We need a remote-controlled robot construction kit for children from 8 up. It drives and steers on two tracks, flaps a pair of wing-like arms on command, makes sounds and has a head the child can pose by hand. Its pieces must go back in the box and work in other builds, so they have to fit the usual building system: 8 mm pitch, 4.8 mm studs and pins, 3.2 mm plates and 9.6 mm bricks. Plan on 50,000 kits a year.

It's for indoor floors. Keep it under 500 g and 310 mm tall however the head is posed, under 270 mm across the moving arms, with a running base no longer than 140 mm. I want at least 0.2 m/s on a hard floor, turning on the spot, and up and down a 10 degree ramp without falling over. The arms should swing 30 degrees or more, at least once a second. It must run for 0.4 hours with everything working, from one 3.7 V lithium cell charged over USB, and the cell must be out of reach without a tool. It has to survive a fall from a table, 850 mm. Control is by our 2.4 GHz remote or a phone.

We're plastics moulders with a small electronics bench. Our presses run one material at a time, and we can't mould around inserts. Factory assembly has to stop at the drives and electronics; everything else goes into bags and the child builds it without tools.

## Design

## What the ramp, the turn and the fall ask for

I size the drive at the full 500 g, a weight of 4.9 N, and allow 10% rolling drag.

- **Ramp, 10 degrees:** 4.9 × sin 10 + 0.49 = 1.34 N, or 0.67 N a track.
- **Turning on the spot:** with friction of 0.4 and 80 mm of track on the floor, the scrubbing moment is 0.4 × 4.9 × 80 / 4 = 39 N mm. Over tracks 96 mm apart that is 0.41 N each, or 0.65 N with drag.
- **Fall:** 0.5 kg × 9.81 × 0.85 m = 4.2 J. Studs and pins may let go, but pieces should not crack.

The child's joints must close by hand, so every gear train, lead and screw belongs in one closed unit from the factory.

## A torso that is the power unit

| Choice | Taken | Alternative | Why it loses |
|---|---|---|---|
| Power unit | upright, as the torso | flat between the tracks | it is 141 mm long, over the 140 mm base, and the arm drive would have to climb to shoulders 158 mm up |
| Track | triangle, driven at its top corner | two wheels, axle 23.5 mm up | the gear train hangs below its axle: 23.5 − 12.5 − 10.8 − 1.0 puts the gearbox 0.8 mm into the floor |
| Track motors | upright, with a crown stage | end to end across the unit | 2 × 25 mm does not fit the 37.4 mm between the walls |
| Arms | one motor, crank and rods | a reversing geared drive | it needs sensors or a slipping clutch at each end of the swing |

The price of the upright torso is a high centre of mass, which the ramp check below has to face.

The unit is 39.8 mm wide round the track gearbox and 23.8 mm in the tower. Its front carries studs, so belly and chest build straight onto it. Ears on the rear half carry the shoulders.

## Tracks that a child can close

Each chain has 26 snap-together links of 12 mm pitch round three ten-tooth sprockets. One turn moves the robot 120 mm, so the working radius is 120 / 2π = 19.1 mm. The lower sprockets stand 80 mm apart and the driven one 38.4 mm above them, which makes the base about 127 mm long.

A corner beam holds each track to the unit by two pins 8 mm apart. Half the weight acts 28 mm outside the case wall: 2.5 × 28 / 8 = 9 N of pull on a pin. The pins have lips that ramp at 25 degrees going in and 35 degrees coming out, so they hold better than they enter. I estimate 15 N to push one in, still to be tested. A three-hole brace ties the inner riser beam to the corner beam against the pull of the chain.

Chain tension comes only from hole spacing and link count. There is no adjuster.

## Torque at each axis

The motor is a small 130 type. From one cell it runs free at 7050 rpm and stalls at 1.7 mN m. A 10:32 crown stage and two 10:40 spur stages give 3.2 × 4 × 4 = 51.2 to 1. The arms add 22:36, for 83.8 to 1.

| Axis | Needs | Has |
|---|---|---|
| Each track | 0.67 N × 19.1 mm = 13 mN m | 25 lasting, about 55 at stall with the speed held to 0.25 m/s |
| Arm crank | 10 mN m | 37 lasting, about 90 at stall |
| Neck, head roll, temples | set by hand | friction of pins and clips |

For the arms I take 26 g each, centred at most 50 mm from the hinge, with the rod pushing about 20 mm from it. That is 0.64 N a rod, and 2 × 0.64 × 8 mm = 10 mN m at the crank.

At a track's stall the chain pulls 55 / 19.1 = 2.9 N, which is little for an acetal cross axle held in two beams. The output gear turns in a plain bearing in its hood, and that bearing sits in a seat shared by the two case halves.

The crown mesh is the delicate one, because its teeth push apart. A pad behind each crown's disc stands 0.1 mm clear and stops it backing away.

## Arms without end stops

The crank pins sit 8 mm off centre. A 16 mm stroke on a 22.9 mm lever swings each arm about 40 degrees, and the crank can turn for ever. The rods snap onto 5.9 mm balls, since the crank turns in one plane and the arm in another.

## Pieces, materials and moulds

Nearly everything is injection moulded; at this volume nothing else holds stud fits of a few hundredths. The steel is cut safe and tuned on trial shots.

| Family | Material | What moulding asks of it |
|---|---|---|
| Plates, bricks, tiles, slopes | ABS | 1.2 mm roofs (thinner at a slope's low end), 1.5 mm walls, 0.6 degree draft; studs 0.04 mm tight |
| Beams | ABS | pockets from both faces down to a 1.2 mm web; pins of both mould halves meet in the holes |
| Sprockets, bushes | ABS | parted in the middle |
| Track links, pins, rods | acetal | side cores for eyes, bores and sockets; the snaps need its spring |
| Cross axles, gears | acetal | axles lie in the parting face; gates on gear thrust faces are sunk |
| Case halves, gearboxes | ABS | parted at seam, flange or middle wall |
| Lenses, lamps, dish | clear PC | tinted, unlit |
| Antennas | PP | thin whips that bend |
| Control board | FR4 | soldered on the electronics bench |

Motors, 2 mm steel spindles, tapping screws, cell, foam pads and loudspeaker are bought.

## Cell, board and leads

Three motors at 0.3 A plus the electronics take about 1.0 A. A 0.4 Ah cell would then last 0.4 h. The loudspeaker adds up to 0.2 A, which would cut this to 0.33 h, though on a level floor the motors need less than 0.3 A. The cell must therefore hold at least 1.2 A × 0.4 h = 0.48 Ah, plus a reserve for ageing. I take 0.6 Ah, which is still 0.48 Ah when the cell has aged to 80%. It is 12 mm thick instead of 8 mm and 4.5 g heavier, and the rear wall bulges 4 mm behind it, as plugs, screws and the arm gearbox close the bay in. The cell lies in a walled bay in the rear half, under two foam pads that the arm gearbox squeezes.

The 20 × 74 mm board carries the radio, motor bridges and charger. Ten leads run outside the gearboxes to keyed plugs. Each track motor's pair has a loop so that its plug can be lifted and held. No lead leaves the unit.

## Build and repair

At the factory the two gearboxes are stacked, greased, screwed shut and run. Board, cell, pads and gearboxes go into the rear half and are plugged in; the front half, with its loudspeaker glued in, closes on four screws. The same screws open it for a new cell, but the crank axle must be drawn out first, as it holds the arm gearbox that covers the cell.

The child pins on the tracks, closes the chains, builds the shoulders, pushes the crank axle through, adds the arms, dresses the chest and fits the head. Axles have no shoulders, so the child sets the bushes by hand; a bush pushed too tight will drag.

## Check against the brief

| Target | Verdict |
|---|---|
| 310 mm tall | met: 275 mm with the head rolled 29 degrees, 206 + 53.5 cos 29 + 46 sin 29 |
| 270 mm across the arms | met: 2 × (32 + 89) = 242 mm at the top of the swing |
| Base 140 mm | met: 127 mm |
| 500 g | about 455 g by estimate; to be weighed |
| 0.2 m/s | met by calculation: 138 rpm × 120 mm = 0.275 m/s free, held to 0.25 for stability, about 0.23 with floor drag |
| Turn on the spot | met by calculation: 0.65 N × 19.1 mm = 12 of 25 mN m |
| Ramp, 10 degrees | torque met: 13 of 25 mN m; grip not shown: starting and braking take a friction of 0.22, and the links are hard acetal. If they slip, they need rubber plugs in their holes, which aren't in the model yet; stability to be tested |
| Arms 30 degrees, once a second | met by calculation: 40 degrees, 1.4 beats a second free, about 1.2 loaded |
| 0.4 h | met by calculation: 0.6 Ah / 1.2 A = 0.5 h with the motors at rated load and constant sound, 0.4 h when the cell has aged to 80%; to be tested |
| 850 mm fall | to be tested; a track may come off its pins, to be pushed on again. If a piece cracks or the unit opens, its walls or screw bosses must grow |
| Cell behind a tool | met: four screws |
| 8 mm system, no tools for the child | met in the sizes; grip to be tuned on trial shots |
| 2.4 GHz remote or phone | radio listed for the board; its type must be matched to your remote and to phones, then tested |
| Sounds, head posed by hand | loudspeaker and joints are there; whether friction holds a pose is to be worked out, with tighter ribs and clips if not |
| 50,000 a year | not shown: the links alone are 52 × 50,000 = 2.6 million a year, so cavities, cycle times and assembly time must be worked out; each moulded piece is one material without inserts, and only the powered unit is assembled here |

Stability is the main weak spot. I estimate the centre of mass 109 mm up and 32 mm behind the front sprockets, so the robot tips at 32 / 109 = 0.29 g. Nose down on the ramp, gravity uses 0.18 g. Stopping from 0.275 m/s over a 0.3 s ramp would use another 0.09 g.

A dead stop against a low block, where no wall catches the chest, is closer still. Tipping lifts the centre of mass 4.6 mm, which takes √(2 × 9.81 × 0.0046) = 0.30 m/s. At full drive, a full cell may exceed that.

So the controller reads the cell's voltage, holds the free speed to 0.25 m/s at any charge and takes 0.6 s between rest and full speed, forward or back. That uses 0.04 g, or 0.22 of the 0.29 g on the ramp, and stretches the stop to 75 mm. Before release it is to be tried on a full cell, nose down on the ramp and against such a block on the level. If it tips, the front sprockets must go 7 mm forward, which takes a 27th link in each chain and track beams with a new hole for the axle; the base has 13 mm to spare.

design.py (build123d, millimetres) builds the pieces and their assembly, and ends with product, the parts list, where each made piece names the folder of its shop programs. Its other words: bodies: what moves as one, the first standing still; joins: how the copies of a body hold; joints: a tree, each at 0 in the pose drawn; loops: pins that close a linkage; couples: gears, screws, belts and cables; rolls: how it runs on the floor; cables: drawn only; order: each copy with the way it comes from, and how far; show: about six seconds of the product at work; along: threaded on before the wire is fixed; yearly: how many are made in a year; spec: the ratings, loads, sizes and flows of such a product; drives: what moves each axis. Part 1 of 3:

FILE: design.py
"""Tracked building block robot: bricks, beams and pins of the 8 mm system round an upright power module."""
import collections
import functools
import math

from build123d import *


# ---------------------------------------------------------------- the 8 mm brick system
# Studs, sockets, pins and holes grip by a few hundredths: as in all such kits, their steel is cut safe and tuned on trial shots to 0.02.
PITCH = 8.0
PLATE = 3.2
BRICK = 9.6
GAP = 0.1  # a piece ends this far inside the grid
WALL = 1.5
ROOF = 1.2
DRAFT = 0.6  # degrees
STUD_D = 4.84  # 0.04 tight between walls, tubes and posts
STUD_H = 1.7
LEAD_IN = 0.3  # chamfer on studs, axles, pegs and bores
SOCKET_D = 4.8
CUP_FLATS = 4.79  # an eight-sided socket that holds by one stud alone
STUD_ROOM = 1.8
TUBE_D = 6.51
TUBE_BORE = 4.4
STUD_BORE = 3.0  # leaves a hollow stud a wall that fills
POST_D = 3.03  # under one-wide pieces; tight in a hollow stud
SLIM_POST_D = 2.8  # under the 1 x 4 plate: its walls grip the module's hollow studs, and its posts go freely into them
BAR_D = 3.2
BAR_GRIP = 3.12  # bore of a clip
ROUND_D = 15.8
LIP = 2.2  # thin end of a slope

# ---------------------------------------------------------------- the 8 mm pin and beam system
BEAM_W = 7.4
BEAM_T = 7.8
BEAM_WEB = 1.2
BEAM_POCKET = 5.2
BEAM_RING = 6.7
HOLE_D = 4.85
HOLE_Z = 5.8  # above a brick's underside
SEAT_D = 6.2  # counterbore for a pin's collar or lip
SEAT_H = 0.8
PIN_D = 4.8
PIN_RIBS = 4.93  # over two friction ribs, 0.08 tight where a slot lets them spring
PIN_RIB, STUB_RIB, PIN_RIB_R = 3.8, 2.2, 0.5  # lengths of those ribs, and their radius
PIN_BORE, PIN_WAIST = 3.2, 2.95
PIN_COLLAR = 6.0
PIN_FLATS = 5.4  # on the collar, to sink the gate
PIN_LIP = 5.15  # across the slot, 0.15 a side over the hole
PIN_CREST = 2.375  # each lip is a crescent of this radius, which fades out at the slot
PIN_RAMPS = (25, 35)  # degrees: going in, coming out
PIN_SLOT = (6.0, 1.2)
AXLE_D = 4.75
AXLE_ARM = 1.8
CROSS_ARM, CROSS_SPAN = 1.85, 4.8  # the axle slides in these
CROSS_GRIP, CROSS_LAND, CROSS_RAMP = 4.69, 1.6, 0.5  # a short land at the hole's waist grips only the axle's round tips, by 0.06
BUSH_D = 7.2
BALL_D = 5.9
BALL_NECK = 3.0
BALL_OUT = 4.0  # ball's centre from the face that takes the pin
BEND = math.degrees(math.atan2(3, 4))  # bent beams follow the 3-4-5 triangle
BEND_RUN, BEND_RISE = 6.4, 4.8

# ---------------------------------------------------------------- tracks
TRACK_X = 48.0
WHEEL_Y = 40.0
WHEEL_Z = 23.5
RISER_FOOT = -24.0
AXIS_Y = RISER_FOOT + 3 * BEND_RUN  # drive axles, wing cranks and the module's seam lie in this plane
DRIVE_Z = WHEEL_Z + 3 * BEND_RISE + 3 * PITCH
LINKS = 26
LINK_PITCH = 12.0
LINK_W = 37.8
LINK_L = 11.6
LINK_PLATE = (2.25, 3.25)  # above the hinge line
LINK_TREAD = 3.95
LINK_RIB = 0.9
LINK_TONGUE = 11.6
LINK_BARREL = 3.4
LINK_PIN = 2.0
LINK_PLAY = 0.1  # round a hinge pin; the eyes are set in by as much, so that a taut chain has the sprockets' pitch
LINK_LUG = (6.0, 8.2)  # from and to, across
LINK_LUG_D = 4.2
LINK_MOUTH = 1.4
LINK_HORN = (1.3, 4.0)
SPROCKET_TEETH = 10
SPROCKET_D = 40.6
SPROCKET_SEAT = (19.8, 2.1)  # circle of the seats, their radius
SPROCKET_FLANK = 20  # degrees from the radius: the chain does not climb it
SPROCKET_DRAFT = 1.0
SPROCKET_RIM = 32.4
SPROCKET_WINDOW = (10.0, 7.0)  # circle, diameter

# ---------------------------------------------------------------- power module: heights, and depths from its seam
GRID_Z = 28.3  # the stud rows count from here
CASE_BOTTOM = 27.5
CASE_SHOULDER = 100.4
CASE_TOP = 168.8
CASE_W = 39.8
TOWER_W = 23.8
TOWER_FOOT = 1.5  # a bevel between shoulder and tower, over the track motors' end bearings
CASE_WALL = 1.2
FACE = 17.6
RIDGE = 24.0
BACK = 16.0
BACK_RIDGE = 25.6
RIB = 1.0  # at its free edge
PLAY = 0.25  # running clearance in the gearboxes
GRILLE_Z = GRID_Z + 5 * PITCH
GRILLE_RINGS = ((2.6, 8), (5.1, 16), (7.5, 16))
GRILLE_HOLE = 1.1
CRANK_Z = DRIVE_Z + 6 * PITCH
EAR_X = 16.0
EAR_HOLES = 6
FRAME_PINS_Z = (WHEEL_Z + PITCH, WHEEL_Z + 2 * PITCH)
CASE_SCREWS = ((-5.2, 34.0), (5.2, 34.0), (-7.4, 165.2), (7.4, 165.2))
SCREW_D, SCREW_L, SCREW_HEAD = 2.2, 6.5, 4.2
PILOT_D, PILOT_H = 1.7, 5.5
BOSS_D = 2 * SCREW_D
WELL_D, WELL_BORE, WELL_FLOOR = 6.4, 4.6, 1.5
SPIGOT_D, SPIGOT_H = 4.0, 0.8
SPIGOT_SLOT = 0.5  # the upper two are free along the case by this much

# gear trains: a crown stage and two spur stages, 51.2 to 1; a third spur stage for the wings, 83.8 to 1
MODULE = 0.5
PINION_TEETH, CROWN_TEETH, WHEEL_TEETH = 10, 32, 40
WING_TEETH, THROUGH_TEETH = 22, 36
SHIFT = 0.3
BACKLASH = 0.1  # of a module, on each gear
CENTRES = MODULE * (PINION_TEETH + WHEEL_TEETH) / 2
WING_CENTRES = MODULE * (WING_TEETH + THROUGH_TEETH) / 2
SPUR_RATIO = WHEEL_TEETH / PINION_TEETH
CROWN_RATIO = CROWN_TEETH / PINION_TEETH
WING_RATIO = THROUGH_TEETH / WING_TEETH
SPINDLE_D, GEAR_BORE = 2.0, 2.1
SPINDLES = (20, 26, 35)  # ISO 2338 ends at 20 in this diameter: the longer two are ground pins of the same class
JOURNAL_D = 7.0
MOTOR_FACE = 11.9  # this and the pinion's end: from the crown's axis
PINION_L, PINION_END = 3.6, 6.5
CROWN_D = 18.0
CROWN_TOOTH = ((7.7, 0.47, 0.2), (8.9, 0.75, 0.14))  # at each end: radius, half thickness at the root and at the tip
CROWN_START, CROWN_END = 0.05, 8.9  # this and the next: along the spindles, from a gearbox's floor
CROWN_PINION = 0.3
CROWN_DISC = (3.1, 4.3)
CROWN_TIP = 5.38
MID_WHEEL = (0.3, 2.6)
MID_PINION = (10.7, 14.1)
OUT_WHEEL = (11.1, 14.0)
WING_PINION = (CROWN_END + GAP, 11.8)
THROUGH_WHEEL = (9.1, 11.2)
GATE_R, GATE_NOTCH = 1.8, (1.4, 0.4)  # a gate on a thrust face is sunk in a notch of this width and depth
HUB_D, THROUGH_COLLAR, THROUGH_THRUST = 4.4, 8.4, 10.0
OUT_SOCKET = 14.4  # its floor, from the middle of the case

# two closed gearboxes, each in its own frame: x rearward and y up from the crown's axis, z along the spindles
TRACK_FLOOR, WING_FLOOR = 0.5, -8.4  # from the middle of the case
BOX_WALL, BOX_FLANGE = 1.0, 1.2
BOX_SPLIT = 7.6  # the motor's axis lies in it
HOOD_ROOF = 2 * BOX_SPLIT
THRUST_FACE = 14.2
WHEEL_ROOM, PINION_ROOM = 10.8, 3.7  # radii
THROUGH_ROOM = (9.8, 11.5)  # radius, roof
BEARING_D = 9.2
MOTOR_LUG = 7.9  # two lugs behind the motor's cap leave this free to each side
PEG_D, PEG_H = 2.0, 3.0
TRACK_MID = (0.0, -CENTRES)
TRACK_SCREWS, TRACK_PEGS = ((-12.3, -8.0), (12.3, -8.0)), ((-12.2, 30.0), (12.2, 30.0))
WING_SET_BACK, WING_MID_OUT = 1.5, 11.9
WING_MID = (-WING_MID_OUT, -math.sqrt(CENTRES**2 - WING_MID_OUT**2))
WING_THROUGH = (-WING_SET_BACK, -math.sqrt(WING_CENTRES**2 - WING_SET_BACK**2))
WING_SCREWS, WING_PEGS = ((10.4, -9.3), (-13.4, 20.0)), ((-14.0, -16.5), (-12.2, 32.0))
FRAME_ARMS, TRACK_HOOD_ARMS = [(TRACK_MID, WHEEL_ROOM)], [(TRACK_MID, PINION_ROOM)]  # each room reaches from the crown to these axes, with this radius
TRAY_ARMS = [(WING_MID, WHEEL_ROOM), (WING_THROUGH, THROUGH_COLLAR / 2 + 0.4)]
WING_HOOD_ARMS = [(WING_MID, PINION_ROOM), (WING_THROUGH, JOURNAL_D / 2 + 0.5)]
WING_CROWN_Z = CRANK_Z - WING_THROUGH[1]
TRACK_CRADLE, WING_CRADLE = DRIVE_Z + 22, WING_CROWN_Z + 26  # ribs of the case that keep the gearboxes from turning

# bought units
MOTOR_D, MOTOR_FLATS, MOTOR_L, MOTOR_CAP, MOTOR_TABS = 20.1, 15.1, 25.0, 5.0, 3.0
MOTOR_SHAFT, MOTOR_SHAFT_L, MOTOR_BOSS, MOTOR_BOSS_H = 2.0, 9.0, 6.1, 1.6
MOTOR_TAB_X = 6.6
CAPACITOR_D, CAPACITOR_L, CAPACITOR_WIRE = 2.4, 4.3, 0.5  # axial ceramic, 100 nF
MOTOR_ROOM = MOTOR_D / 2 + GAP  # from its axis to the wall of its pocket
CELL_T, CELL_W, CELL_L, CELL_BOARD = 12.0, 20.0, 31.5, 4.5
CELL_TABS = 4.0  # from the cell's front to the middle of its protection board
CELL_BULGE = 4.0  # the rear wall stands out by this much behind the cell
CELL_FRONT = CASE_WALL - BACK_RIDGE - CELL_BULGE + CELL_T
CELL_BAY = (126.5, 158.5)  # between two walls in the rear half
PAD_W, PAD_L, PAD_T, PAD_APART = 6.0, 16.0, 5.0, 10.0  # the wing gearbox squeezes each pad by a quarter
SPEAKER_D, SPEAKER_H, SPEAKER_RIM, SPEAKER_GASKET = 20.0, 4.0, 1.6, 0.5
SPEAKER_TRAY, SPEAKER_FLOOR, SPEAKER_CUP = 2.0, 14.6, 10.0

# board, in its own plane: x across, y up from its middle
BOARD_W, BOARD_L, BOARD_T = 20.0, 74.0, 1.6
BOARD_Z = 76.0
BOARD_STANDOFF = 5.2
BOARD_BACK = CASE_WALL - BACK_RIDGE + BOARD_STANDOFF
BOARD_HOLES = ((-6.8, -33.5), (0.0, 9.5), (0.0, 22.5))  # the upper two take the push of the charging plug
BOARD_HOLE_D = 2.4
USB_AT, USB_WINDOW = (0.0, 16.0), (8.8, 4.4)  # USB Micro-B receptacle
USB_SHROUD = 1.6  # ends flush with the receptacle
SWITCH_AT, SWITCH_WINDOW = (-6.6, -22.0), (2.8, 5.0)
LAMP_AT, LAMP_WINDOW = (7.3, 16.0), 3.4  # lit while it runs or charges
CELL_PLUG, CELL_PITCH, CELL_PLUG_OUT = (5.9, 30.7), 2.0, (8.0, 2.4)  # JST PH, side entry; the mated plug's end from its pins, and over the board
WING_PLUG, WING_PLUG_OUT = (WING_FLOOR + BOX_SPLIT, 32.5), (5.7, 1.7)  # Molex PicoBlade, side entry
TRACK_PLUG, SPEAKER_PLUG, PLUG_PITCH, PLUG_H = (6.3, 26.0), (-6.3, 33.0), 1.25, 5.7  # Molex PicoBlade, upright and mated
LEAD_D, CELL_LEAD_D = 0.9, 1.1  # AWG 28 and 26
LEAD_NOTCH = 4.0  # in each wall of the cell's bay
LOOP_AT, LOOP_R = (103.5, 17.0), 4.0  # the track motors' spare lead turns round this height and depth, at this mean radius
LEAD_ASIDE = (0.6, 1.8)  # from a motor's axis: where a lead lands on its tab, and where one passes the capacitor

# ---------------------------------------------------------------- chest and wings
CHEST_Z = GRID_Z + 17 * PITCH  # the shield's straight end
SHIELD_ROWS = ((0, 23.9, 16, 78.5), (2.4, 23.7, 17, 77.6), (5.0, 22.9, 19, 74), (7.2, 21.3, 23, 67.5), (8.8, 18.8, 27, 59.5), (BRICK, 16.2, 30, 52))  # height, half width, start of the nose, tip
SHIELD_ROOM = ((-1, 22.6, 16, 76.9), (2.0, 22.4, 17, 75.4), (4.4, 21.6, 19, 71.5), (6.3, 20.2, 23, 65.5), (7.6, 18.1, 27, 58), (BRICK - ROOF, 15.4, 30, 50))
SHIELD_STEP = (64.0, 4.0)  # middle and floor of the seat for a 2 x 2 slope
SHIELD_RINGS = (17.0, TUBE_D)  # ribs under that seat
SHOULDER_X = 32.0
SHOULDER_Z = CRANK_Z + 6 * PITCH
YOKE_Z = SHOULDER_Z + 2 * PITCH
WING_Y = AXIS_Y + PITCH / 2
WING_DROP = 40  # degrees below level
ARM_LINE = HOLE_Z - BRICK  # the wing's pin holes, under the shield
ARM_KNEE = -PITCH / 2
ARM_HINGE = (ARM_KNEE - BEND_RUN, ARM_LINE - BEND_RISE)
GUARD_T = 3.9
GUARD_TOP = (ARM_KNEE, ARM_LINE + 2 * PITCH)
GUARD_HEEL = (-12.0, 6.5)
CRANK_X = 32.0
CRANK_TEETH = 26
CRANK_THROW = 8.0
CRANK_ANGLE = -35  # the ball, from the rear, upward
ROD_D = 3.8
EYE_D, EYE_T, EYE_SOCKET = 8.0, 3.0, 6.1  # the rod's ends
EYE_MOUTH = 5.6  # the ball snaps through it
EYE_BAND = 4.3
BALL_SWING = 30

# ---------------------------------------------------------------- neck and head
NECK_Y = AXIS_Y + PITCH
NECK_TEETH = 26
NECK_GEAR_H = 4.4
NECK_TURN = 22  # degrees to the left
HEAD_Z = YOKE_Z + 4 * PITCH
HEAD_ROLL = 16  # degrees, left side up
HEAD_SWING = 29  # each way from level, until a temple meets the shoulder
HEAD_MID = 24.0  # middle of the skull, ahead of the neck
EYES_X = 20.0
RIM_D, RIM_BACK, RIM_H, RIM_FLOOR = 23.6, 20.0, 7.2, 1.6
RIM_STEM = PLATE
RIM_PEG = 4.88  # 0.03 tight, and slotted to spring
DOME_H = 6.0
TEMPLE_ANGLE = 52
TEMPLE_SWING = (-1.5, 41)  # from the jaw up to the roof
BAR_OUT = 3.1  # hinge bar from its plate's edge
CLIP_D, CLIP_W = 5.8, 6.0
CLIP_MOUTH = 2.9  # the bar snaps through it
BRACKET_T, BRACKET_DROP, BRACKET_STUD = 1.6, 7.2, 3.4  # the temple's outer end, and its studs under the plate
TEMPLE_DOME, TEMPLE_ANTENNA = (0.0, 0.0), (-5.0, 9.4)  # on the left red plate
ANTENNA_L, ANTENNA_D, ANTENNA_KNOB, ANTENNA_PLUG = 38.0, (1.6, 1.2), 3.8, 3.05

UP = (Align.CENTER, Align.CENTER, Align.MIN)
DOWN = (Align.CENTER, Align.CENTER, Align.MAX)
LEAN = math.tan(math.radians(DRAFT))


def sin(degrees):
    return math.sin(math.radians(degrees))


def cos(degrees):
    return math.cos(math.radians(degrees))


def tan(degrees):
    return math.tan(math.radians(degrees))


def polar(radius, degrees):
    return radius * cos(degrees), radius * sin(degrees)


WING_ROOT = (SHOULDER_X - ARM_HINGE[0] * cos(WING_DROP) - ARM_HINGE[1] * sin(WING_DROP), SHOULDER_Z + ARM_HINGE[0] * sin(WING_DROP) - ARM_HINGE[1] * cos(WING_DROP))
CRANK_BALL = (CRANK_X + PITCH / 2 + BALL_OUT, AXIS_Y + CRANK_THROW * cos(CRANK_ANGLE), CRANK_Z + CRANK_THROW * sin(CRANK_ANGLE))
WING_BALL = (WING_ROOT[0] + 1.5 * PITCH * cos(WING_DROP) + ARM_LINE * sin(WING_DROP), WING_Y + PITCH - BALL_OUT, WING_ROOT[1] - 1.5 * PITCH * sin(WING_DROP) + ARM_LINE * cos(WING_DROP))
ROD_L = math.dist(CRANK_BALL, WING_BALL)


# ================================================================ features that many pieces share
def size(studs):
    return studs * PITCH - 2 * GAP


def grid(nx, ny):
    return [((i - (nx - 1) / 2) * PITCH, (j - (ny - 1) / 2) * PITCH) for i in range(nx) for j in range(ny)]


def drafted(sketch, z0, z1, mode=Mode.ADD):
    """Extrudes a sketch drawn on XY from z0 to z1, narrowing by the draft on its way."""
    with BuildPart() as prism:
        extrude(sketch, abs(z1 - z0), dir=(0, 0, 1), taper=DRAFT)
        if z1 < z0:
            mirror(about=Plane.XY, mode=Mode.REPLACE)
    add(prism.part.moved(Location((0, 0, z0))), mode=mode)


def block(length, width, z0, z1, at=(0, 0), mode=Mode.ADD):
    with BuildSketch() as outline:
        with Locations(at):
            Rectangle(length, width)
    drafted(outline.sketch, z0, z1, mode)


def post(d, z0, z1, places=((0, 0),), mode=Mode.ADD, lean=LEAN):
    """Round posts or holes that are d across at z0 and narrow towards z1."""
    height = abs(z1 - z0)
    radii = (d / 2, d / 2 - height * lean)
    with Locations(*[(x, y, min(z0, z1)) for x, y in places]):
        Cone(*(radii if z1 > z0 else radii[::-1]), height, align=UP, mode=mode)


@functools.cache
def stud(hollow):
    radius, bore = STUD_D / 2, STUD_BORE / 2 if hollow else 0
    with BuildPart() as part:
        turned([(bore, 0), (radius, 0), (radius, STUD_H - LEAD_IN), (radius - LEAD_IN, STUD_H), (bore, STUD_H)])
    return part.part


def studs(places, z, hollow=False, plane=Plane.XY):
    shape = stud(hollow)
    with Locations(*[plane.location * Location((x, y, z)) for x, y in places]):
        add(shape)


def side_studs(places, plane):
    """Hollow studs on a wall, with a foot that reaches through its draft."""
    with Locations(*[plane.location * Location(place) for place in places]):
        Cylinder(STUD_D / 2, ROOF / 2, align=DOWN)
    studs(places, 0, True, plane)


def tubes(places, depth):
    """Leaves stud tubes standing in the room that is being built."""
    post(TUBE_D + 2 * depth * LEAN, depth, 0, places, Mode.SUBTRACT)
    post(TUBE_BORE, 0, depth, places)


def underside(nx, ny, depth, post_d=POST_D):
    """The room under a brick, with the tubes or posts that grip the studs."""
    with BuildPart() as room:
        block(size(nx) - 2 * WALL, size(ny) - 2 * WALL, 0, depth)
        if min(nx, ny) > 1:
            tubes(grid(nx - 1, ny - 1), depth)
        elif max(nx, ny) > 1:
            post(post_d + 2 * depth * LEAN, depth, 0, grid(max(nx - 1, 1), max(ny - 1, 1)), Mode.SUBTRACT)
    return room.part


def brick(nx, ny, height=PLATE, top=None, post_d=POST_D):
    """A plate or brick; top lists its studs where they don't fill the grid."""
    with BuildPart() as part:
        block(size(nx), size(ny), 0, height)
        add(underside(nx, ny, height - ROOF, post_d), mode=Mode.SUBTRACT)
        if top != []:
            studs(top or grid(nx, ny), height)
    return part.part


def pin_holes(places, thick=BEAM_T, plane=Plane.XY, lean=LEAN):
    """Pin holes through a wall that lies evenly about the plane, counterbored at both ends."""
    seat, out = thick / 2 - SEAT_H, thick / 2 + SEAT_H
    half = [(HOLE_D / 2 + seat * lean, seat), (SEAT_D / 2, seat), (SEAT_D / 2 + 2 * SEAT_H * lean, out), (0, out)]
    with BuildPart() as hole:
        turned([(r, -z) for r, z in half[::-1]] + [(HOLE_D / 2, 0)] + half)
    with Locations(*[plane.location * Location(place) for place in places]):
        add(hole.part, mode=Mode.SUBTRACT)


def cross_holes(places, length, plane=Plane.XY, through=True):
    """Axle holes that open out by the draft from their waist in the plane: to both sides, or as a socket to one."""
    depth, land = (length / 2, CROSS_LAND / 2) if through else (length, CROSS_LAND + 2 * LEAD_IN)
    sections = ((0, CROSS_GRIP), (land, CROSS_GRIP), (land + CROSS_RAMP, CROSS_SPAN), (depth, CROSS_SPAN + 2 * depth * LEAN))
    with BuildPart() as hole:
        for turn in (0, 90):
            for z, span in sections:
                with BuildSketch(Plane.XY.offset(z)):
                    Rectangle(span, CROSS_ARM + 2 * z * LEAN, rotation=turn)
            loft(ruled=True)
        if through:
            mirror(about=Plane.XY)
    with Locations(*[plane.location * Location(place) for place in places]):
        add(hole.part, mode=Mode.SUBTRACT)


def bores(d, z0, z1, places=((0, 0),), through=False):
    """Plain bores with a lead-in at z0, or at both ends."""
    radius, lead = d / 2, math.copysign(LEAD_IN, z1 - z0)
    end = [(radius, z1 - lead), (radius + LEAD_IN, z1)] if through else [(radius, z1)]
    with BuildPart() as bore:
        turned([(0, z0), (radius + LEAD_IN, z0), (radius, z0 + lead), *end, (0, z1)])
    with Locations(*places):
        add(bore.part, mode=Mode.SUBTRACT)


def pegs(d, z0, z1, places=((0, 0),)):
    """Posts like those above, with a lead-in at their free end."""
    tip, lead = d / 2 - abs(z1 - z0) * LEAN, math.copysign(LEAD_IN, z1 - z0)
    with BuildPart() as peg:
        turned([(0, z0), (d / 2, z0), (tip, z1 - lead), (tip - LEAD_IN, z1), (0, z1)])
    with Locations(*places):
        add(peg.part)


def turned(points, axis=Axis.Z, mode=Mode.ADD):
    with BuildSketch(Plane.XZ) as section:
        Polygon(*points, align=None)
    revolve(section.sketch, axis, mode=mode)


# ================================================================ plates, tiles and bricks
@functools.cache
def make_plate_1x2():
    return brick(2, 1)


@functools.cache
def make_plate_1x4():
    return brick(4, 1, post_d=SLIM_POST_D)


@functools.cache
def make_plate_2x2():
    return brick(2, 2)


@functools.cache
def make_plate_2x3():
    return brick(2, 3)


@functools.cache
def make_plate_2x4():
    return brick(2, 4)


@functools.cache
def make_plate_2x6():
    return brick(6, 2)


@functools.cache
def make_plate_3x3():
    return brick(3, 3)


@functools.cache
def make_plate_4x6():
    return brick(4, 6)


@functools.cache
def make_plate_4x7():
    return brick(7, 4)


@functools.cache
def make_tile_1x1():
    return brick(1, 1, top=[])


@functools.cache
def make_tile_1x2():
    return brick(2, 1, top=[])


@functools.cache
def make_tile_2x4():
    return brick(2, 4, top=[])


@functools.cache
def make_jumper_2x2():
    return brick(2, 2, top=[(0, 0)])


@functools.cache
def make_crown_tile():
    return brick(3, 4, top=[(0, -1.5 * PITCH)])


@functools.cache
def make_edge_plate():
    return brick(4, 4, top=[(x, y) for x, y in grid(4, 4) if y > -PITCH])


@functools.cache
def make_left_temple_plate():
    dome = [(TEMPLE_DOME[0] + x, TEMPLE_DOME[1] + y) for x, y in grid(2, 2)]
    with BuildPart() as part:
        add(brick(4, 3, top=[*dome, (-1.5 * PITCH, -PITCH), (1.5 * PITCH, PITCH)]))
        studs([TEMPLE_ANTENNA], PLATE, hollow=True)
    return part.part


@functools.cache
def make_right_temple_plate():
    with BuildPart() as part:
        add(make_left_temple_plate())
        mirror(about=Plane.XZ, mode=Mode.REPLACE)
    return part.part


@functools.cache
def make_grille_tile():
    slot = 1.6
    with BuildPart() as part:
        add(brick(2, 1, top=[]))
        with Locations((0, slot, PLATE - ROOF), (0, -slot, PLATE - ROOF)):
            Box(2 * PITCH, slot - 0.1, ROOF, align=UP, mode=Mode.SUBTRACT)
    return part.part


@functools.cache
def make_side_stud_brick():
    with BuildPart() as part:
        add(brick(2, 1, BRICK))
        side_studs([(x, HOLE_Z - 0.2) for x, _ in grid(2, 1)], Plane.XZ.offset(size(1) / 2))
    return part.part


def holed_brick(nx, holes):
    with BuildPart() as room:
        add(underside(nx, 1, BRICK - ROOF))
        with BuildSketch(Plane.XZ):
            for x in holes:  # a sleeve round each hole, hung from the roof
                with Locations((x, HOLE_Z)):
                    Circle(BEAM_RING / 2)
                    Trapezoid(BEAM_RING + 0.2, BRICK, 90 - 1.2 * DRAFT, rotation=180, align=(Align.CENTER, Align.MAX))
        extrude(amount=PITCH, both=True, mode=Mode.SUBTRACT)
        if len(holes) > 1:
            with Locations((0, 0, HOLE_Z - 2)):
                Box(nx * PITCH, PITCH, BRICK, align=UP, mode=Mode.SUBTRACT)
    with BuildPart() as part:
        block(size(nx), size(1), 0, BRICK)
        add(room.part, mode=Mode.SUBTRACT)
        pin_holes([(x, HOLE_Z) for x in holes], plane=Plane.XZ, lean=0)
        studs(grid(nx, 1), BRICK, hollow=True)
    return part.part


@functools.cache
def make_holed_brick_1x2():
    return holed_brick(2, [0])


@functools.cache
def make_holed_brick_1x3():
    return holed_brick(3, [0])


@functools.cache
def make_twin_hole_brick():
    return holed_brick(2, [-PITCH / 2, PITCH / 2])


@functools.cache
def make_bar_plate():
    reach, arm = PITCH + BAR_OUT, 2.0
    with BuildPart() as part:
        add(brick(2, 2))
        for y in (-(CLIP_W + arm) / 2 - GAP, (CLIP_W + arm) / 2 + GAP):
            with BuildSketch(Plane.XZ.offset(-y)):
                with Locations((reach, PLATE / 2)):
                    Circle(BAR_D / 2 - GAP)
                    Rectangle(BAR_OUT + 1, BAR_D - 2 * GAP, align=(Align.MAX, Align.CENTER))
            extrude(amount=arm / 2, both=True)
        with Locations((reach, 0, PLATE / 2)):
            Cylinder(BAR_D / 2, CLIP_W + arm, rotation=(90, 0, 0))
    return part.part


@functools.cache
def make_clip_plate():
    with BuildPart() as part:
        add(brick(3, 4))
        with BuildSketch(Plane.XZ):
            with Locations((-2 * PITCH, 0)):
                Circle(CLIP_D / 2)
                Rectangle(PITCH / 2 + 1, CLIP_D / 2, align=(Align.MIN, Align.MIN))
                Circle(BAR_GRIP / 2, mode=Mode.SUBTRACT)
                Polygon((0, CLIP_MOUTH / 2), (-1.4, CLIP_MOUTH / 2), (-3, 2), (-3, -2), (-1.4, -CLIP_MOUTH / 2), (0, -CLIP_MOUTH / 2), align=None, mode=Mode.SUBTRACT)
        extrude(amount=CLIP_W / 2, both=True)
        end = size(3) / 2 + 2 * GAP  # a bracket hangs down past the plates below
        block(BRACKET_T + 1, size(4), 0, PLATE, (end + (BRACKET_T - 1) / 2, 0))
        block(BRACKET_T, size(4), 0, -BRACKET_DROP, (end + BRACKET_T / 2, 0))
        side_studs([(y, -BRACKET_STUD) for y in (-1.5 * PITCH, 1.5 * PITCH)], Plane.YZ.offset(end + BRACKET_T))
    return part.part


# ================================================================ slopes: high at -x, low at +x
def slope_side(nx, high, low, flat, curved, drop=0.0):
    a, b, c = (-nx * PITCH / 2, high - drop), (-nx * PITCH / 2 + flat, high - drop), (nx * PITCH / 2, low - drop)
    with BuildSketch(Plane.XZ) as side:
        with BuildLine():
            Polyline(c, (c[0], -1), (a[0], -1), a)
            if flat:
                Line(a, b)
            if curved:
                TangentArc(b, c, tangent=(1, 0))
            else:
                Line(b, c)
        make_face()
    return side.sketch


def slope_end(ny, high, flank, drop=0.0):
    """The cross-section of a slope whose flanks fall away: flank is (width, height at the edge)."""
    edge, crown = ny * PITCH / 2, ny * PITCH / 2 - flank[0]
    with BuildSketch(Plane.YZ) as end:
        Polygon((-edge, -1), (edge, -1), (edge, flank[1] - drop), (crown, high + GAP - drop), (-crown, high + GAP - drop), (-edge, flank[1] - drop), align=None)
    return end.sketch


def slope(nx, ny, high, low, flat=0.0, curved=False, flank=None, drop=1.4):
    with BuildPart() as ceiling:
        extrude(slope_side(nx, high, low, flat, curved, drop), ny * PITCH, both=True)
        if flank:
            extrude(slope_end(ny, high, flank, drop), nx * PITCH, both=True, mode=Mode.INTERSECT)
        Box(nx * PITCH, ny * PITCH, STUD_ROOM, align=UP)
        add(underside(nx, ny, high), mode=Mode.INTERSECT)
    with BuildPart() as part:
        block(size(nx), size(ny), 0, high + 1)
        extrude(slope_side(nx, high, low, flat, curved), ny * PITCH, both=True, mode=Mode.INTERSECT)
        if flank:
            extrude(slope_end(ny, high, flank), nx * PITCH, both=True, mode=Mode.INTERSECT)
        add(ceiling.part, mode=Mode.SUBTRACT)
    return part.part


@functools.cache
def make_slope_1x1():
    return slope(1, 1, 5.2, LIP)


@functools.cache
def make_steep_slope_1x1():
    return slope(1, 1, BRICK, LIP, drop=1.8)


@functools.cache
def make_tall_slope_1x2():
    return slope(2, 1, BRICK + PLATE, 2 * PLATE, flat=PITCH, drop=1.6)


@functools.cache
def make_wide_slope_2x1():
    return slope(1, 2, 7.2, PLATE, flat=1.6)


@functools.cache
def make_curved_slope_1x3():
    return slope(3, 1, BRICK, LIP, curved=True)


@functools.cache
def make_curved_slope_1x6():
    return slope(6, 1, 7.2, LIP, flat=2 * PITCH, curved=True)


@functools.cache
def make_curved_slope_2x2():
    return slope(2, 2, 2 * PLATE, LIP, curved=True)


@functools.cache
def make_curved_wedge_2x2():
    return slope(2, 2, 7.2, LIP, curved=True, flank=(3.5, 5.2))


@functools.cache
def make_curved_wedge_4x4():
    high = 7.2
    with BuildPart() as part:
        add(slope(4, 4, high, PLATE, flat=PITCH, curved=True, flank=(PITCH, 2.4)))
        studs([(-1.5 * PITCH, y) for _, y in grid(1, 2)], high)
    return part.part


@functools.cache
def make_grille_slope():
    with BuildPart() as part:
        add(slope(2, 1, 2 * PLATE, PLATE))
        with Locations((0, 0, STUD_ROOM + 0.1)):
            with Locations((-5.2, 0), (-2.7, 0), (2.7, 0), (5.2, 0)):
                Box(1.3, 4.0, BRICK, align=UP, mode=Mode.SUBTRACT)
        with Locations((0, 0, 1.5 * PLATE - 0.5)):  # the middle slot is blind, over the post
            Box(1.3, 4.0, BRICK, align=UP, mode=Mode.SUBTRACT)
    return part.part


@functools.cache
def make_stepped_slope():
    """Its inner half sits one plate higher than its outer half."""
    with BuildPart() as part:
        block(size(2), size(2), 0, BRICK)
        with BuildSketch(Plane.XZ):
            with BuildLine():
                Polyline((PITCH, PLATE), (PITCH, 0), (GAP, 0), (GAP - PLATE * LEAN, PLATE), (-PITCH, PLATE), (-PITCH, 2 * PLATE), (PITCH / 2, 2 * PLATE))
                RadiusArc((PITCH / 2, 2 * PLATE), (PITCH, PLATE), PITCH)
            make_face()
        extrude(amount=PITCH, both=True, mode=Mode.INTERSECT)
        with Locations((PITCH / 2, 0, 0)):
            add(underside(1, 2, PLATE - ROOF + 0.6), mode=Mode.SUBTRACT)
        with Locations((-PITCH / 2, 0, PLATE)):
            add(underside(1, 2, STUD_ROOM), mode=Mode.SUBTRACT)
    return part.part


def inverted_body(nx, ny, side):
    with BuildPart() as body:
        block(size(nx), size(ny), BRICK, -1)
        extrude(side.mirror(Plane.XY.offset(BRICK / 2)), ny * PITCH, both=True, mode=Mode.INTERSECT)
        studs(grid(nx, ny), BRICK)
    return body.part


def inverted_slope(nx, ny, lip, flat):
    """Smooth underneath, cored from the top; its studs stand on hollow posts."""
    with BuildPart() as core:
        with BuildSketch() as cells:
            Rectangle((nx - 1) * PITCH + 2.4, (ny - 1) * PITCH + 2.4)
            with Locations(*grid(nx, ny)):
                Circle(STUD_D / 2 + GAP, mode=Mode.SUBTRACT)
        extrude(cells.sketch, BRICK)
        draft([f for f in core.faces() if abs(f.normal_at().Z) < 0.1], Plane.XY.offset(BRICK), -DRAFT)
        post(STUD_BORE - GAP, BRICK + STUD_H, 0, grid(nx, ny))
        extrude(slope_side(nx, BRICK + 2, lip + 2, flat, True, WALL).mirror(Plane.XY.offset(BRICK / 2 + 1)), ny * PITCH, both=True, mode=Mode.INTERSECT)
    with BuildPart() as part:
        add(inverted_body(nx, ny, slope_side(nx, BRICK, lip, flat, True)))
        add(core.part, mode=Mode.SUBTRACT)
    return part.part


@functools.cache
def make_chin():
    return inverted_slope(3, 3, 2.8, PITCH / 2)


@functools.cache
def make_jaw():
    return inverted_slope(3, 2, 2 * PLATE, 2 * PITCH)


def cheek_half(way):
    """The inner (way -1) or outer (way 1) row of a cheek; one curve runs under both."""
    return inverted_body(1, 3, slope_side(2, BRICK, 2.0, PITCH / 2, True).moved(Location((-way * PITCH / 2, 0, 0))))


@functools.cache
def make_inner_cheek():
    with BuildPart() as part:
        add(cheek_half(-1))
        post(STUD_BORE - GAP, BRICK + STUD_H, WALL, grid(1, 3), Mode.SUBTRACT)
        for place in grid(1, 2):
            block(SOCKET_D, PITCH - STUD_D - 2 * GAP, BRICK, WALL + 0.3, place, Mode.SUBTRACT)
    return part.part


@functools.cache
def make_cheek():
    """A socket opens under each stud."""
    with BuildPart() as part:
        add(cheek_half(1))
        post(SOCKET_D, 0, BRICK - PLATE + GAP, grid(1, 3), Mode.SUBTRACT)
        post(STUD_BORE - GAP, BRICK + STUD_H, 0, grid(1, 3), Mode.SUBTRACT)
    return part.part


def shield_loft(rows, root):
    with BuildPart() as body:
        for z, half, nose, tip in rows:
            with BuildSketch(Plane.XY.offset(z)):
                with BuildLine():
                    Polyline((nose, half), (root + 1.4 * z * LEAN, half), (root + 1.4 * z * LEAN, -half), (nose, -half))
                    EllipticalCenterArc((nose, 0), tip - nose, half, start_angle=-90, arc_size=180)
                make_face()
        loft()
    return body.part


@functools.cache
def make_shield():
    """The 6 x 10 rounded wedge of chest and wings, from its straight end along +x."""
    seat, floor = SHIELD_STEP
    nodes = [(i * PITCH, j * PITCH) for i in range(1, 7) for j in range(-2, 3) if (i > 2 or abs(j) == 2) and (i < 5 or abs(j) < 2)]  # the rod's eye swings where six are left out
    with BuildPart() as room:
        add(shield_loft(SHIELD_ROOM, GAP + WALL))
        post(TUBE_D - 0.03 + 4 * BRICK * LEAN, BRICK, 0, nodes, Mode.SUBTRACT, 2 * LEAN)
        with BuildPart():
            post(TUBE_BORE, 0, BRICK, nodes, lean=2 * LEAN)
            add(shield_loft(SHIELD_ROOM, GAP + WALL), mode=Mode.INTERSECT)
        block(2 * PITCH + 2 * WALL, 2 * PITCH + 2 * WALL, BRICK, floor - ROOF, (seat, 0), Mode.SUBTRACT)
        for d in SHIELD_RINGS:
            post(d, floor - ROOF, 1, [(seat, 0)], Mode.SUBTRACT)
            post(d - 2.1, 1, floor - ROOF, [(seat, 0)])
        with Locations(*[(x, y * (2.5 * PITCH + SOCKET_D / 2 + 1), 0) for x in (PITCH / 2, 1.5 * PITCH) for y in (-1, 1)]):
            Box(1.2, 2, 2 * PLATE, align=UP, mode=Mode.SUBTRACT)  # ribs that grip the outer studs
    with BuildPart() as part:
        add(shield_loft(SHIELD_ROWS, GAP))
        block(2.5 * PITCH, size(2), floor, BRICK, (seat - 2.25 * PITCH - GAP, 0))
        block(2 * PITCH + 2 * GAP, 2 * PITCH + 2 * GAP, BRICK + 1, floor, (seat, 0), Mode.SUBTRACT)
        add(room.part, mode=Mode.SUBTRACT)
        studs([(x + 3.5 * PITCH, y) for x, y in grid(7, 4) if x < PITCH / 2 or abs(y) < PITCH], BRICK)
        studs([(x + seat, y) for x, y in grid(2, 2)], floor)
    return part.part


# ================================================================ round pieces
def round_2x2(height, crown):
    """Sits on four studs, which notch its rim; crown is how far its top is domed."""
    radius = ROUND_D / 2
    with BuildPart() as room:
        with BuildSketch(Plane.XZ):
            with BuildLine():
                Polyline((0, height - ROOF), (0, 0), (radius - ROOF, 0), (radius - ROOF, STUD_ROOM))
                if crown:
                    TangentArc((0, height - ROOF), (radius - ROOF, STUD_ROOM), tangent=(1, 0))
                else:
                    Line((radius - ROOF, STUD_ROOM), (0, height - ROOF))
            make_face()
        revolve(axis=Axis.Z)
        post(TUBE_D + 2 * height * LEAN, height, 0, mode=Mode.SUBTRACT)
        post(TUBE_BORE, 0, height - ROOF - 0.4 * bool(crown))
    with BuildPart() as part:
        with BuildSketch(Plane.XZ):
            with BuildLine():
                Polyline((0, height), (0, 0), (radius, 0), (radius - PLATE * LEAN, height - crown))
                if crown:
                    TangentArc((0, height), (radius - PLATE * LEAN, height - crown), tangent=(1, 0))
                else:
                    Line((radius - PLATE * LEAN, height), (0, height))
            make_face()
        revolve(axis=Axis.Z)
        add(room.part, mode=Mode.SUBTRACT)
        with BuildSketch():
            with PolarLocations(PITCH / math.sqrt(2) + 2, 4, 45):
                Rectangle(4, SOCKET_D)
        extrude(amount=STUD_ROOM - 0.05, mode=Mode.SUBTRACT)
    return part.part


@functools.cache
def make_dome():
    return round_2x2(DOME_H, 3.6)


@functools.cache
def make_round_tile():
    return round_2x2(PLATE, 0)


def stud_cup():
    with BuildSketch() as cup:
        RegularPolygon(CUP_FLATS / 2, 8, major_radius=False, rotation=22.5)
    extrude(cup.sketch, PLATE - ROOF, mode=Mode.SUBTRACT)


@functools.cache
def make_lamp():
    with BuildPart() as part:
        post(size(1), 0, PLATE)
        chamfer(part.edges().group_by(Axis.Z)[-1], 0.3)
        stud_cup()
        studs([(0, 0)], PLATE)
    return part.part


@functools.cache
def make_dish():
    radius, hub = ROUND_D / 2, SOCKET_D / 2 + ROOF
    with BuildPart() as part:
        with BuildSketch(Plane.XZ):
            with BuildLine():
                Polyline((radius - ROOF, 0), (radius, 0), (radius, 1))
                RadiusArc((radius, 1), (hub, PLATE), -10)
                Polyline((hub, PLATE), (0, PLATE), (0, 0), (hub, 0), (hub, PLATE - ROOF))
                RadiusArc((hub, PLATE - ROOF), (radius - ROOF, 0), 9)
            make_face()
        revolve(axis=Axis.Z)
        stud_cup()
        studs([(0, 0)], PLATE)
        post(STUD_BORE - 0.3, PLATE + STUD_H, PLATE, mode=Mode.SUBTRACT)
    return part.part


@functools.cache
def make_skid():
    """A round plate, rounded underneath about a ringed socket; its top is z = 0."""
    radius, depth = PITCH + GAP, 7.2
    with BuildPart() as part:
        post(2 * radius, 0, -depth)
        fillet(part.edges().group_by(Axis.Z)[0], 4.0)
        studs(grid(2, 2), 0)
        post(5.6, 0, ROOF + STUD_ROOM - depth, mode=Mode.SUBTRACT)
        post(SOCKET_D + 2 * GAP, -depth, STUD_ROOM - depth, mode=Mode.SUBTRACT)
        turned([(3.5, -depth), (3.7, 1 - depth), (4.7, 1 - depth), (4.9, -depth)], mode=Mode.SUBTRACT)
        post(STUD_BORE - GAP, STUD_H, 3 - depth, grid(2, 2), Mode.SUBTRACT)
        post(2.0, 0, 3 - depth, [polar(5.6, a) for a in range(0, 360, 90)], Mode.SUBTRACT)
    return part.part


@functools.cache
def make_eye_rim():
    outer, end = RIM_D / 2, BEAM_T - SEAT_H
    with BuildPart() as peg:
        turned([(0, 0), (0, RIM_PEG / 2), (end - 2 * LEAD_IN, RIM_PEG / 2), (end, RIM_PEG / 2 - LEAD_IN), (end, 0)], Axis.X)
        pin_slots(end)
    with BuildPart() as part:
        turned([(0, RIM_FLOOR), (0, -RIM_STEM), (BUSH_D / 2 - GAP, -RIM_STEM), (BUSH_D / 2, 0), (RIM_BACK / 2, 0),
                (outer, RIM_H - 2.5), (outer, RIM_H - 0.5), (outer - 0.5, RIM_H), (outer - 1.5, RIM_H), (outer - 2, RIM_H - 2.4), (ROUND_D / 2 + 0.5, RIM_FLOOR)])
        with Locations(Plane((0, 0, -RIM_STEM), (0, 0, -1), (0, 1, 0))):
            add(peg.part)
        post(PIN_BORE - GAP, -RIM_STEM - end, 0.2, mode=Mode.SUBTRACT)
        studs(grid(2, 2), RIM_FLOOR, hollow=True)
    return part.part


@functools.cache
def make_antenna():
    """The plug points to -y; the whip leans to -x so that it stands upright on the head."""
    with BuildPart() as part:
        with Locations(Plane.XZ):
            Cylinder(ANTENNA_PLUG / 2, STUD_H - GAP, align=UP)
            Cylinder(ANTENNA_KNOB / 2, 1.6, align=DOWN)
        chamfer(part.edges().group_by(Axis.Y)[0], 0.3)
        with Locations(Plane((0, 2.2, 0), (0, 0, 1), (-sin(TEMPLE_ANGLE), cos(TEMPLE_ANGLE), 0))):
            Sphere(ANTENNA_KNOB / 2 - 0.2)
            Cone(ANTENNA_D[0] / 2, ANTENNA_D[1] / 2, ANTENNA_L, align=UP)
            with Locations((0, 0, ANTENNA_L)):
                Sphere(0.9)
    return part.part


# ================================================================ beams and connectors: pin holes along z
def row(count, start=(0, 0), angle=0):
    return [(start[0] + k * PITCH * cos(angle), start[1] + k * PITCH * sin(angle)) for k in range(count)]


def spans(holes):
    return [Location(((a[0] + b[0]) / 2, (a[1] + b[1]) / 2), math.degrees(math.atan2(b[1] - a[1], b[0] - a[0]))) for a, b in zip(holes, holes[1:])]


def beam_pockets(holes, plane=Plane.XY):
    """Cores a beam from both faces between its holes, down to a middle web."""
    ends, deep = [(-PITCH / 2, 0), (PITCH / 2, 0)], BEAM_T / 2 - SEAT_H
    with BuildPart() as pocket:
        block(PITCH, BEAM_POCKET, BEAM_T / 2, BEAM_WEB / 2)
        post(BEAM_RING + 0.1, 0, deep, ends, Mode.SUBTRACT)
        mirror(about=Plane.XY)
    with Locations(*[plane.location * span for span in spans(holes)]):
        add(pocket.part, mode=Mode.SUBTRACT)


def beam(holes, crosses=()):
    """A beam along the given holes; crosses numbers those that take an axle."""
    keyed = [holes[k] for k in crosses]
    with BuildPart() as part:
        with BuildSketch():
            with Locations(*spans(holes)):
                SlotCenterToCenter(PITCH, BEAM_W)
        extrude(amount=BEAM_T / 2, taper=DRAFT)
        mirror(about=Plane.XY)
        beam_pockets(holes)
        if keyed:
            for way in (-1, 1):
                post(BEAM_RING + 0.4, 0, way * BEAM_T / 2, keyed)
            cross_holes(keyed, BEAM_T)
        pin_holes([hole for hole in holes if hole not in keyed])
    return part.part


@functools.cache
def make_beam_2():
    return beam(row(2), [0])


@functools.cache
def make_beam_3():
    return beam(row(3))


@functools.cache
def make_beam_4():
    return beam(row(4), [3])


@functools.cache
def make_beam_7():
    return beam(row(7))


@functools.cache
def make_beam_13():
    return beam(row(13))


@functools.cache
def make_corner_beam():
    return beam([(PITCH, 0), *row(4, angle=90)])


@functools.cache
def make_riser_beam():
    foot = row(4, angle=BEND)
    return beam(foot + row(4, foot[-1], 90)[1:])


@functools.cache
def make_wing_arm():
    return beam([ARM_HINGE, *row(3, (ARM_KNEE, ARM_LINE))], [0])


@functools.cache
def make_shoulder_guard():
    knee = (ARM_KNEE, ARM_LINE)
    with BuildPart() as part:
        with BuildSketch():
            Polygon(knee, GUARD_TOP, (GUARD_HEEL[0] + 2, GUARD_HEEL[1]), align=None)
            offset(amount=BEAM_W / 2)
        extrude(amount=GUARD_T / 2, both=True)
        with BuildSketch(Plane.XY.offset(BEAM_WEB / 2 + GAP)):
            Polygon(knee, GUARD_TOP, (GUARD_HEEL[0] + 2, GUARD_HEEL[1]), align=None)
            offset(amount=BEAM_W / 2 - WALL)
            with Locations(knee, GUARD_TOP):
                Circle(BEAM_W / 2 + 0.3, mode=Mode.SUBTRACT)
            with Locations((ARM_KNEE, 4.6)):
                Rectangle(3 * PITCH, 2.0, mode=Mode.SUBTRACT)  # cross rib
        recess = extrude(amount=GUARD_T, mode=Mode.SUBTRACT)
        mirror(recess, Plane.XY, mode=Mode.SUBTRACT)
        pin_holes([knee], GUARD_T)
        cross_holes([GUARD_TOP], GUARD_T)
    return part.part


def cross_block(length):
    """A pin hole along z at one end, an axle hole along y at the other."""
    reach = (length - 1) * PITCH
    with BuildPart() as part:
        with BuildSketch():
            with Locations((reach / 2 + PITCH / 2, 0)):
                SlotCenterToCenter(reach + PITCH, BEAM_T)
        extrude(amount=BEAM_T, taper=DRAFT)
        mirror(about=Plane.XY)
        with BuildSketch(Plane.XZ):
            with Locations((reach / 2 - PITCH / 2, 0)):
                SlotCenterToCenter(reach + PITCH, BEAM_T)
            if length > 2:
                with Locations((reach / 2, 0)):
                    SlotOverall(reach - PITCH + 0.4, HOLE_D, mode=Mode.SUBTRACT)
        extrude(amount=PITCH, both=True, mode=Mode.INTERSECT)
        pin_holes([(0, 0)])
        cross_holes([(reach, 0)], PITCH, Plane.XZ)
    return part.part


@functools.cache
def make_cross_block_2():
    return cross_block(2)


@functools.cache
def make_cross_block_3():
    return cross_block(3)


@functools.cache
def make_cross_block_4():
    return cross_block(4)


@functools.cache
def make_side_post():
    """Three holes along z between two along y."""
    with BuildPart() as part:
        block(6 * PITCH, BEAM_T, 0, BEAM_T)
        mirror(about=Plane.XY)
        with BuildSketch(Plane.XZ):
            SlotCenterToCenter(4 * PITCH, BEAM_T)
        extrude(amount=PITCH, both=True, mode=Mode.INTERSECT)
        beam_pockets(grid(3, 1))
        pin_holes(grid(3, 1))
        pin_holes([(-2 * PITCH, 0), (2 * PITCH, 0)], plane=Plane.XZ)
    return part.part


# ================================================================ axles, bushes and pins: axles and pins lie along x
def axle(length):
    end = size(length) / 2
    with BuildPart() as part:
        for plane in (Plane.XY, Plane.XZ):
            with BuildSketch(plane) as arm:
                Rectangle(2 * end, AXLE_ARM)
                chamfer(arm.vertices(), LEAD_IN)
            extrude(amount=AXLE_D, both=True)
        turned([(-end, 0), (end, 0), (end, AXLE_D / 2 - 0.5), (end - 0.5, AXLE_D / 2), (0.5 - end, AXLE_D / 2), (-end, AXLE_D / 2 - 0.5)], Axis.X, Mode.INTERSECT)
    return part.part


@functools.cache
def make_axle_3():
    return axle(3)


@functools.cache
def make_axle_4():
    return axle(4)


@functools.cache
def make_axle_5():
    return axle(5)


@functools.cache
def make_axle_6():
    return axle(6)


@functools.cache
def make_axle_9():
    return axle(9)


def bush(d, length):
    with BuildPart() as part:
        post(d, 0, length / 2)
        chamfer(part.edges().group_by(Axis.Z)[-1], 0.3)
        mirror(about=Plane.XY)
        cross_holes([(0, 0)], length)
    return part.part


@functools.cache
def make_bush():
    return bush(BUSH_D, BEAM_T)


@functools.cache
def make_half_bush():
    return bush(BUSH_D - 0.2, GUARD_T)


def pin_end(layers):
    """The outline of a pin from its collar along +x."""
    end = layers * PITCH - GAP
    return [(SEAT_H, PIN_COLLAR / 2), (SEAT_H, PIN_D / 2), (end - 2 * LEAD_IN, PIN_D / 2), (end, PIN_D / 2 - LEAD_IN)]


def pin_ribs(x, length=PIN_RIB):
    """Two friction ribs with ramped ends, about the middle of a hole."""
    half, radius = length / 2, PIN_RIB_R
    with BuildPart() as ridge:
        turned([(-half, 0), (-half, radius - GAP), (0.4 - half, radius), (half - 0.4, radius), (half, radius - GAP), (half, 0)], Axis.X)
    with Locations(*[(x, side * (PIN_RIBS / 2 - radius), 0) for side in (-1, 1)]):
        add(ridge.part)


def pin_grip(layers, way):
    """Ribs in each whole layer, and two lips that spring out behind the last one."""
    end, aside, crest = layers * PITCH - GAP, PIN_LIP / 2 - PIN_CREST, PIN_CREST
    foot = end - SEAT_H
    back = foot + (PIN_LIP - PIN_D) / 2 / tan(PIN_RAMPS[1])
    section = [(foot, PIN_D / 2 - 0.6), (foot, PIN_D / 2 - aside), (back, crest), (back + GAP, crest), (end, crest - (end - back - GAP) * tan(PIN_RAMPS[0])), (end, PIN_D / 2 - 0.6)]
    with BuildPart() as lip:
        turned([(way * x, r) for x, r in section], Axis.X)
    with Locations((0, aside, 0), (0, -aside, 0)):
        add(lip.part)
    for k in range(layers):
        pin_ribs(way * (k + 0.5) * PITCH)


def pin_slots(end, *middles):
    """An open slot at the end, and a closed one under the ribs of each layer before it."""
    with BuildSketch() as slots:
        with Locations((end, 0)):
            SlotOverall(2 * PIN_SLOT[0], PIN_SLOT[1])
        for x in middles:
            with Locations((x, 0)):
                SlotOverall(*PIN_SLOT)
    extrude(slots.sketch, PITCH, both=True, mode=Mode.SUBTRACT)

def pin(left, right):
    """So many layers to each side of the collar; half a layer is a stub that holds by its ribs alone."""
    outline = [(-x, r) for x, r in pin_end(left)][::-1] + pin_end(right)
    first, last = outline[0][0], outline[-1][0]
    with BuildPart() as part:
        turned([(first, 0), *outline, (last, 0)], Axis.X)
        Box(8 * PITCH, PITCH, PIN_FLATS, mode=Mode.INTERSECT)
        for layers, way, end in ((left, -1, first), (right, 1, last)):
            if layers >= 1:
                pin_grip(layers, way)
                pin_slots(end, *[way * (k + 0.5) * PITCH for k in range(layers - 1)])
            else:
                pin_ribs(way * (PITCH / 4 + GAP), STUB_RIB)
        turned([(first, 0), (first, PIN_BORE / 2), ((first + last) / 2, PIN_WAIST / 2), (last, PIN_BORE / 2), (last, 0)], Axis.X, Mode.SUBTRACT)
    return part.part


@functools.cache
def make_pin():
    return pin(1, 1)


@functools.cache
def make_long_pin():
    return pin(1, 2)


@functools.cache
def make_short_pin():
    return pin(0.5, 1)


@functools.cache
def make_ball_pin():
    """The pin points to +x, the ball to -x."""
    outline, neck = pin_end(1), BALL_NECK / 2
    end = outline[-1][0]
    with BuildPart() as part:
        turned([(-BALL_OUT, 0), (-BALL_OUT, neck), (-0.7, neck), (-0.3, PIN_COLLAR / 2), *outline, (end, 0)], Axis.X)
        with Locations(Plane.YZ.offset(-BALL_OUT)):
            Sphere(BALL_D / 2)
            with Locations((0, 0, 0.8)):
                Cone(1.3, 1.2, BALL_D, align=DOWN, mode=Mode.SUBTRACT)
        pin_grip(1, 1)
        pin_slots(end)
        turned([(SEAT_H, 0), (SEAT_H, PIN_BORE / 2 - GAP), (end, PIN_BORE / 2), (end, 0)], Axis.X, Mode.SUBTRACT)
    return part.part


def rod_socket():
    """A ball's seat with two lips on each face, set crosswise so that the cores draw straight out."""
    radius, lip = EYE_SOCKET / 2, EYE_MOUTH / 2
    edge = math.sqrt(radius**2 - lip**2)
    with BuildPart() as seat:
        with BuildSketch(Plane.XZ):
            with BuildLine():
                Polyline((lip, edge), (lip, EYE_T), (0, EYE_T), (0, -EYE_T), (lip, -EYE_T), (lip, -edge))
                ThreePointArc((lip, -edge), (radius, 0), (lip, edge))
            make_face()
        revolve(axis=Axis.Z)
        for z, mode in ((0.1, Mode.SUBTRACT), (-0.1, Mode.INTERSECT)):
            with BuildSketch(Plane.XY.offset(z)):
                Circle(radius + 0.05)
                Rectangle(EYE_D, EYE_BAND, mode=mode)
            extrude(amount=-math.copysign(EYE_T, z))
    return seat.part


@functools.cache
def make_wing_rod():
    eyes = (Location(), Location((ROD_L, 0, 0), (90, 0, 0)))
    with BuildPart() as part:
        turned([(3.2, 0), (3.2, 1.3), (4.4, 1.3), (5.4, ROD_D / 2), (ROD_L - 5.4, ROD_D / 2), (ROD_L - 4.4, 1.3), (ROD_L - 3.2, 1.3), (ROD_L - 3.2, 0)], Axis.X)
        with Locations(*eyes):
            Cylinder(EYE_D / 2, EYE_T, rotation=(0, 0, 90))
            add(rod_socket(), mode=Mode.SUBTRACT)
    return part.part


# ================================================================ gears
def gear_outline(teeth, module, shift=0.0):
    """20 degree involute teeth, the first on +x."""
    pitch = module * teeth / 2
    base, tip, root = pitch * cos(20), pitch + module * (1 + shift), pitch - module * (1.25 - shift)

    def involute(radius):
        angle = math.acos(min(base / radius, 1))
        return math.degrees(math.tan(angle) - angle)

    half = math.degrees((math.pi / 2 + 2 * shift * math.tan(math.radians(20)) - BACKLASH) / teeth) + involute(pitch)
    start = base if base > root + 0.4 * module else root
    flank = [(r, half - involute(r)) for r in (start, (start + tip) / 2, tip)]
    edges = []
    for k in range(teeth):
        rising, falling = ([polar(r, 360 * k / teeth + way * a) for r, a in flank] for way in (-1, 1))
        gap = [falling[0], polar(root, 360 * k / teeth + half), polar(root, 360 * (k + 1) / teeth - half), polar(start, 360 * (k + 1) / teeth - flank[0][1])]
        gap = gap if start > root else [gap[0], gap[-1]]
        edges += [Edge.make_three_point_arc(*rising), Edge.make_line(rising[-1], falling[-1]), Edge.make_three_point_arc(*falling[::-1]), *(Edge.make_line(a, b) for a, b in zip(gap, gap[1:]))]
    return Face(Wire(edges))


def spur(teeth, z0, z1, module=MODULE, shift=0.0):
    extrude(gear_outline(teeth, module, shift).moved(Location((0, 0, z0))), z1 - z0, dir=(0, 0, 1))


@functools.cache
def make_crank_gear():
    tip, root, half = CRANK_TEETH / 2 + 1, CRANK_TEETH / 2 - 1.25, BEAM_T / 2
    holes = [polar(CRANK_THROW, a) for a in range(0, 360, 90)]
    with BuildPart() as part:
        spur(CRANK_TEETH, -half, half, 1)
        turned([(0, -half), (root + 0.6, -half), (tip + 0.2, 1.6 - half), (tip + 0.2, half - 1.6), (root + 0.6, half), (0, half)], mode=Mode.INTERSECT)
        with BuildSketch(Plane.XY.offset(half - 3)):
            Circle(root - 1.3)
            with Locations((0, 0), *holes):
                Circle(4.1, mode=Mode.SUBTRACT)
        recess = extrude(amount=3, mode=Mode.SUBTRACT)
        mirror(recess, Plane.XY, mode=Mode.SUBTRACT)
        pin_holes(holes)
        cross_holes([(0, 0)], BEAM_T)
    return part.part


@functools.cache
def make_turntable():
    tip, ear_z = NECK_TEETH / 2 + 1, 1.5 * PITCH
    ears = [(-PITCH, PITCH / 2), (PITCH, PITCH / 2)]
    with BuildPart() as ear:
        block(BEAM_W + 0.4, BEAM_T, NECK_GEAR_H - WALL, ear_z + BEAM_T / 2)
        fillet(ear.edges().filter_by(Axis.Y).group_by(Axis.Z)[-1], 3.2)
        pin_holes([(0, ear_z)], plane=Plane.XZ)
    with BuildPart() as part:
        spur(NECK_TEETH, GAP, NECK_GEAR_H, 1)
        turned([(0, 0), (tip + 0.2, 0), (tip + 0.2, NECK_GEAR_H - 1.4), (tip - 1.6, NECK_GEAR_H), (0, NECK_GEAR_H)], mode=Mode.INTERSECT)
        post(9.6, NECK_GEAR_H, PITCH - GAP)
        with Locations(*ears):
            add(ear.part)
        block(PITCH + 0.6, WALL, NECK_GEAR_H, ear_z + 7, (0, PITCH / 2))
        with BuildSketch():
            Circle(tip - 3.6)
            Circle(4.2, mode=Mode.SUBTRACT)
        extrude(amount=NECK_GEAR_H - WALL, mode=Mode.SUBTRACT)
        for x, y in ears:
            block(3.8, 4.4, 0, PITCH, (0.94 * x, 0.9 * y), Mode.SUBTRACT)
        pin_holes([(0, 0)], plane=Plane.XY.offset(PITCH / 2))
    return part.part
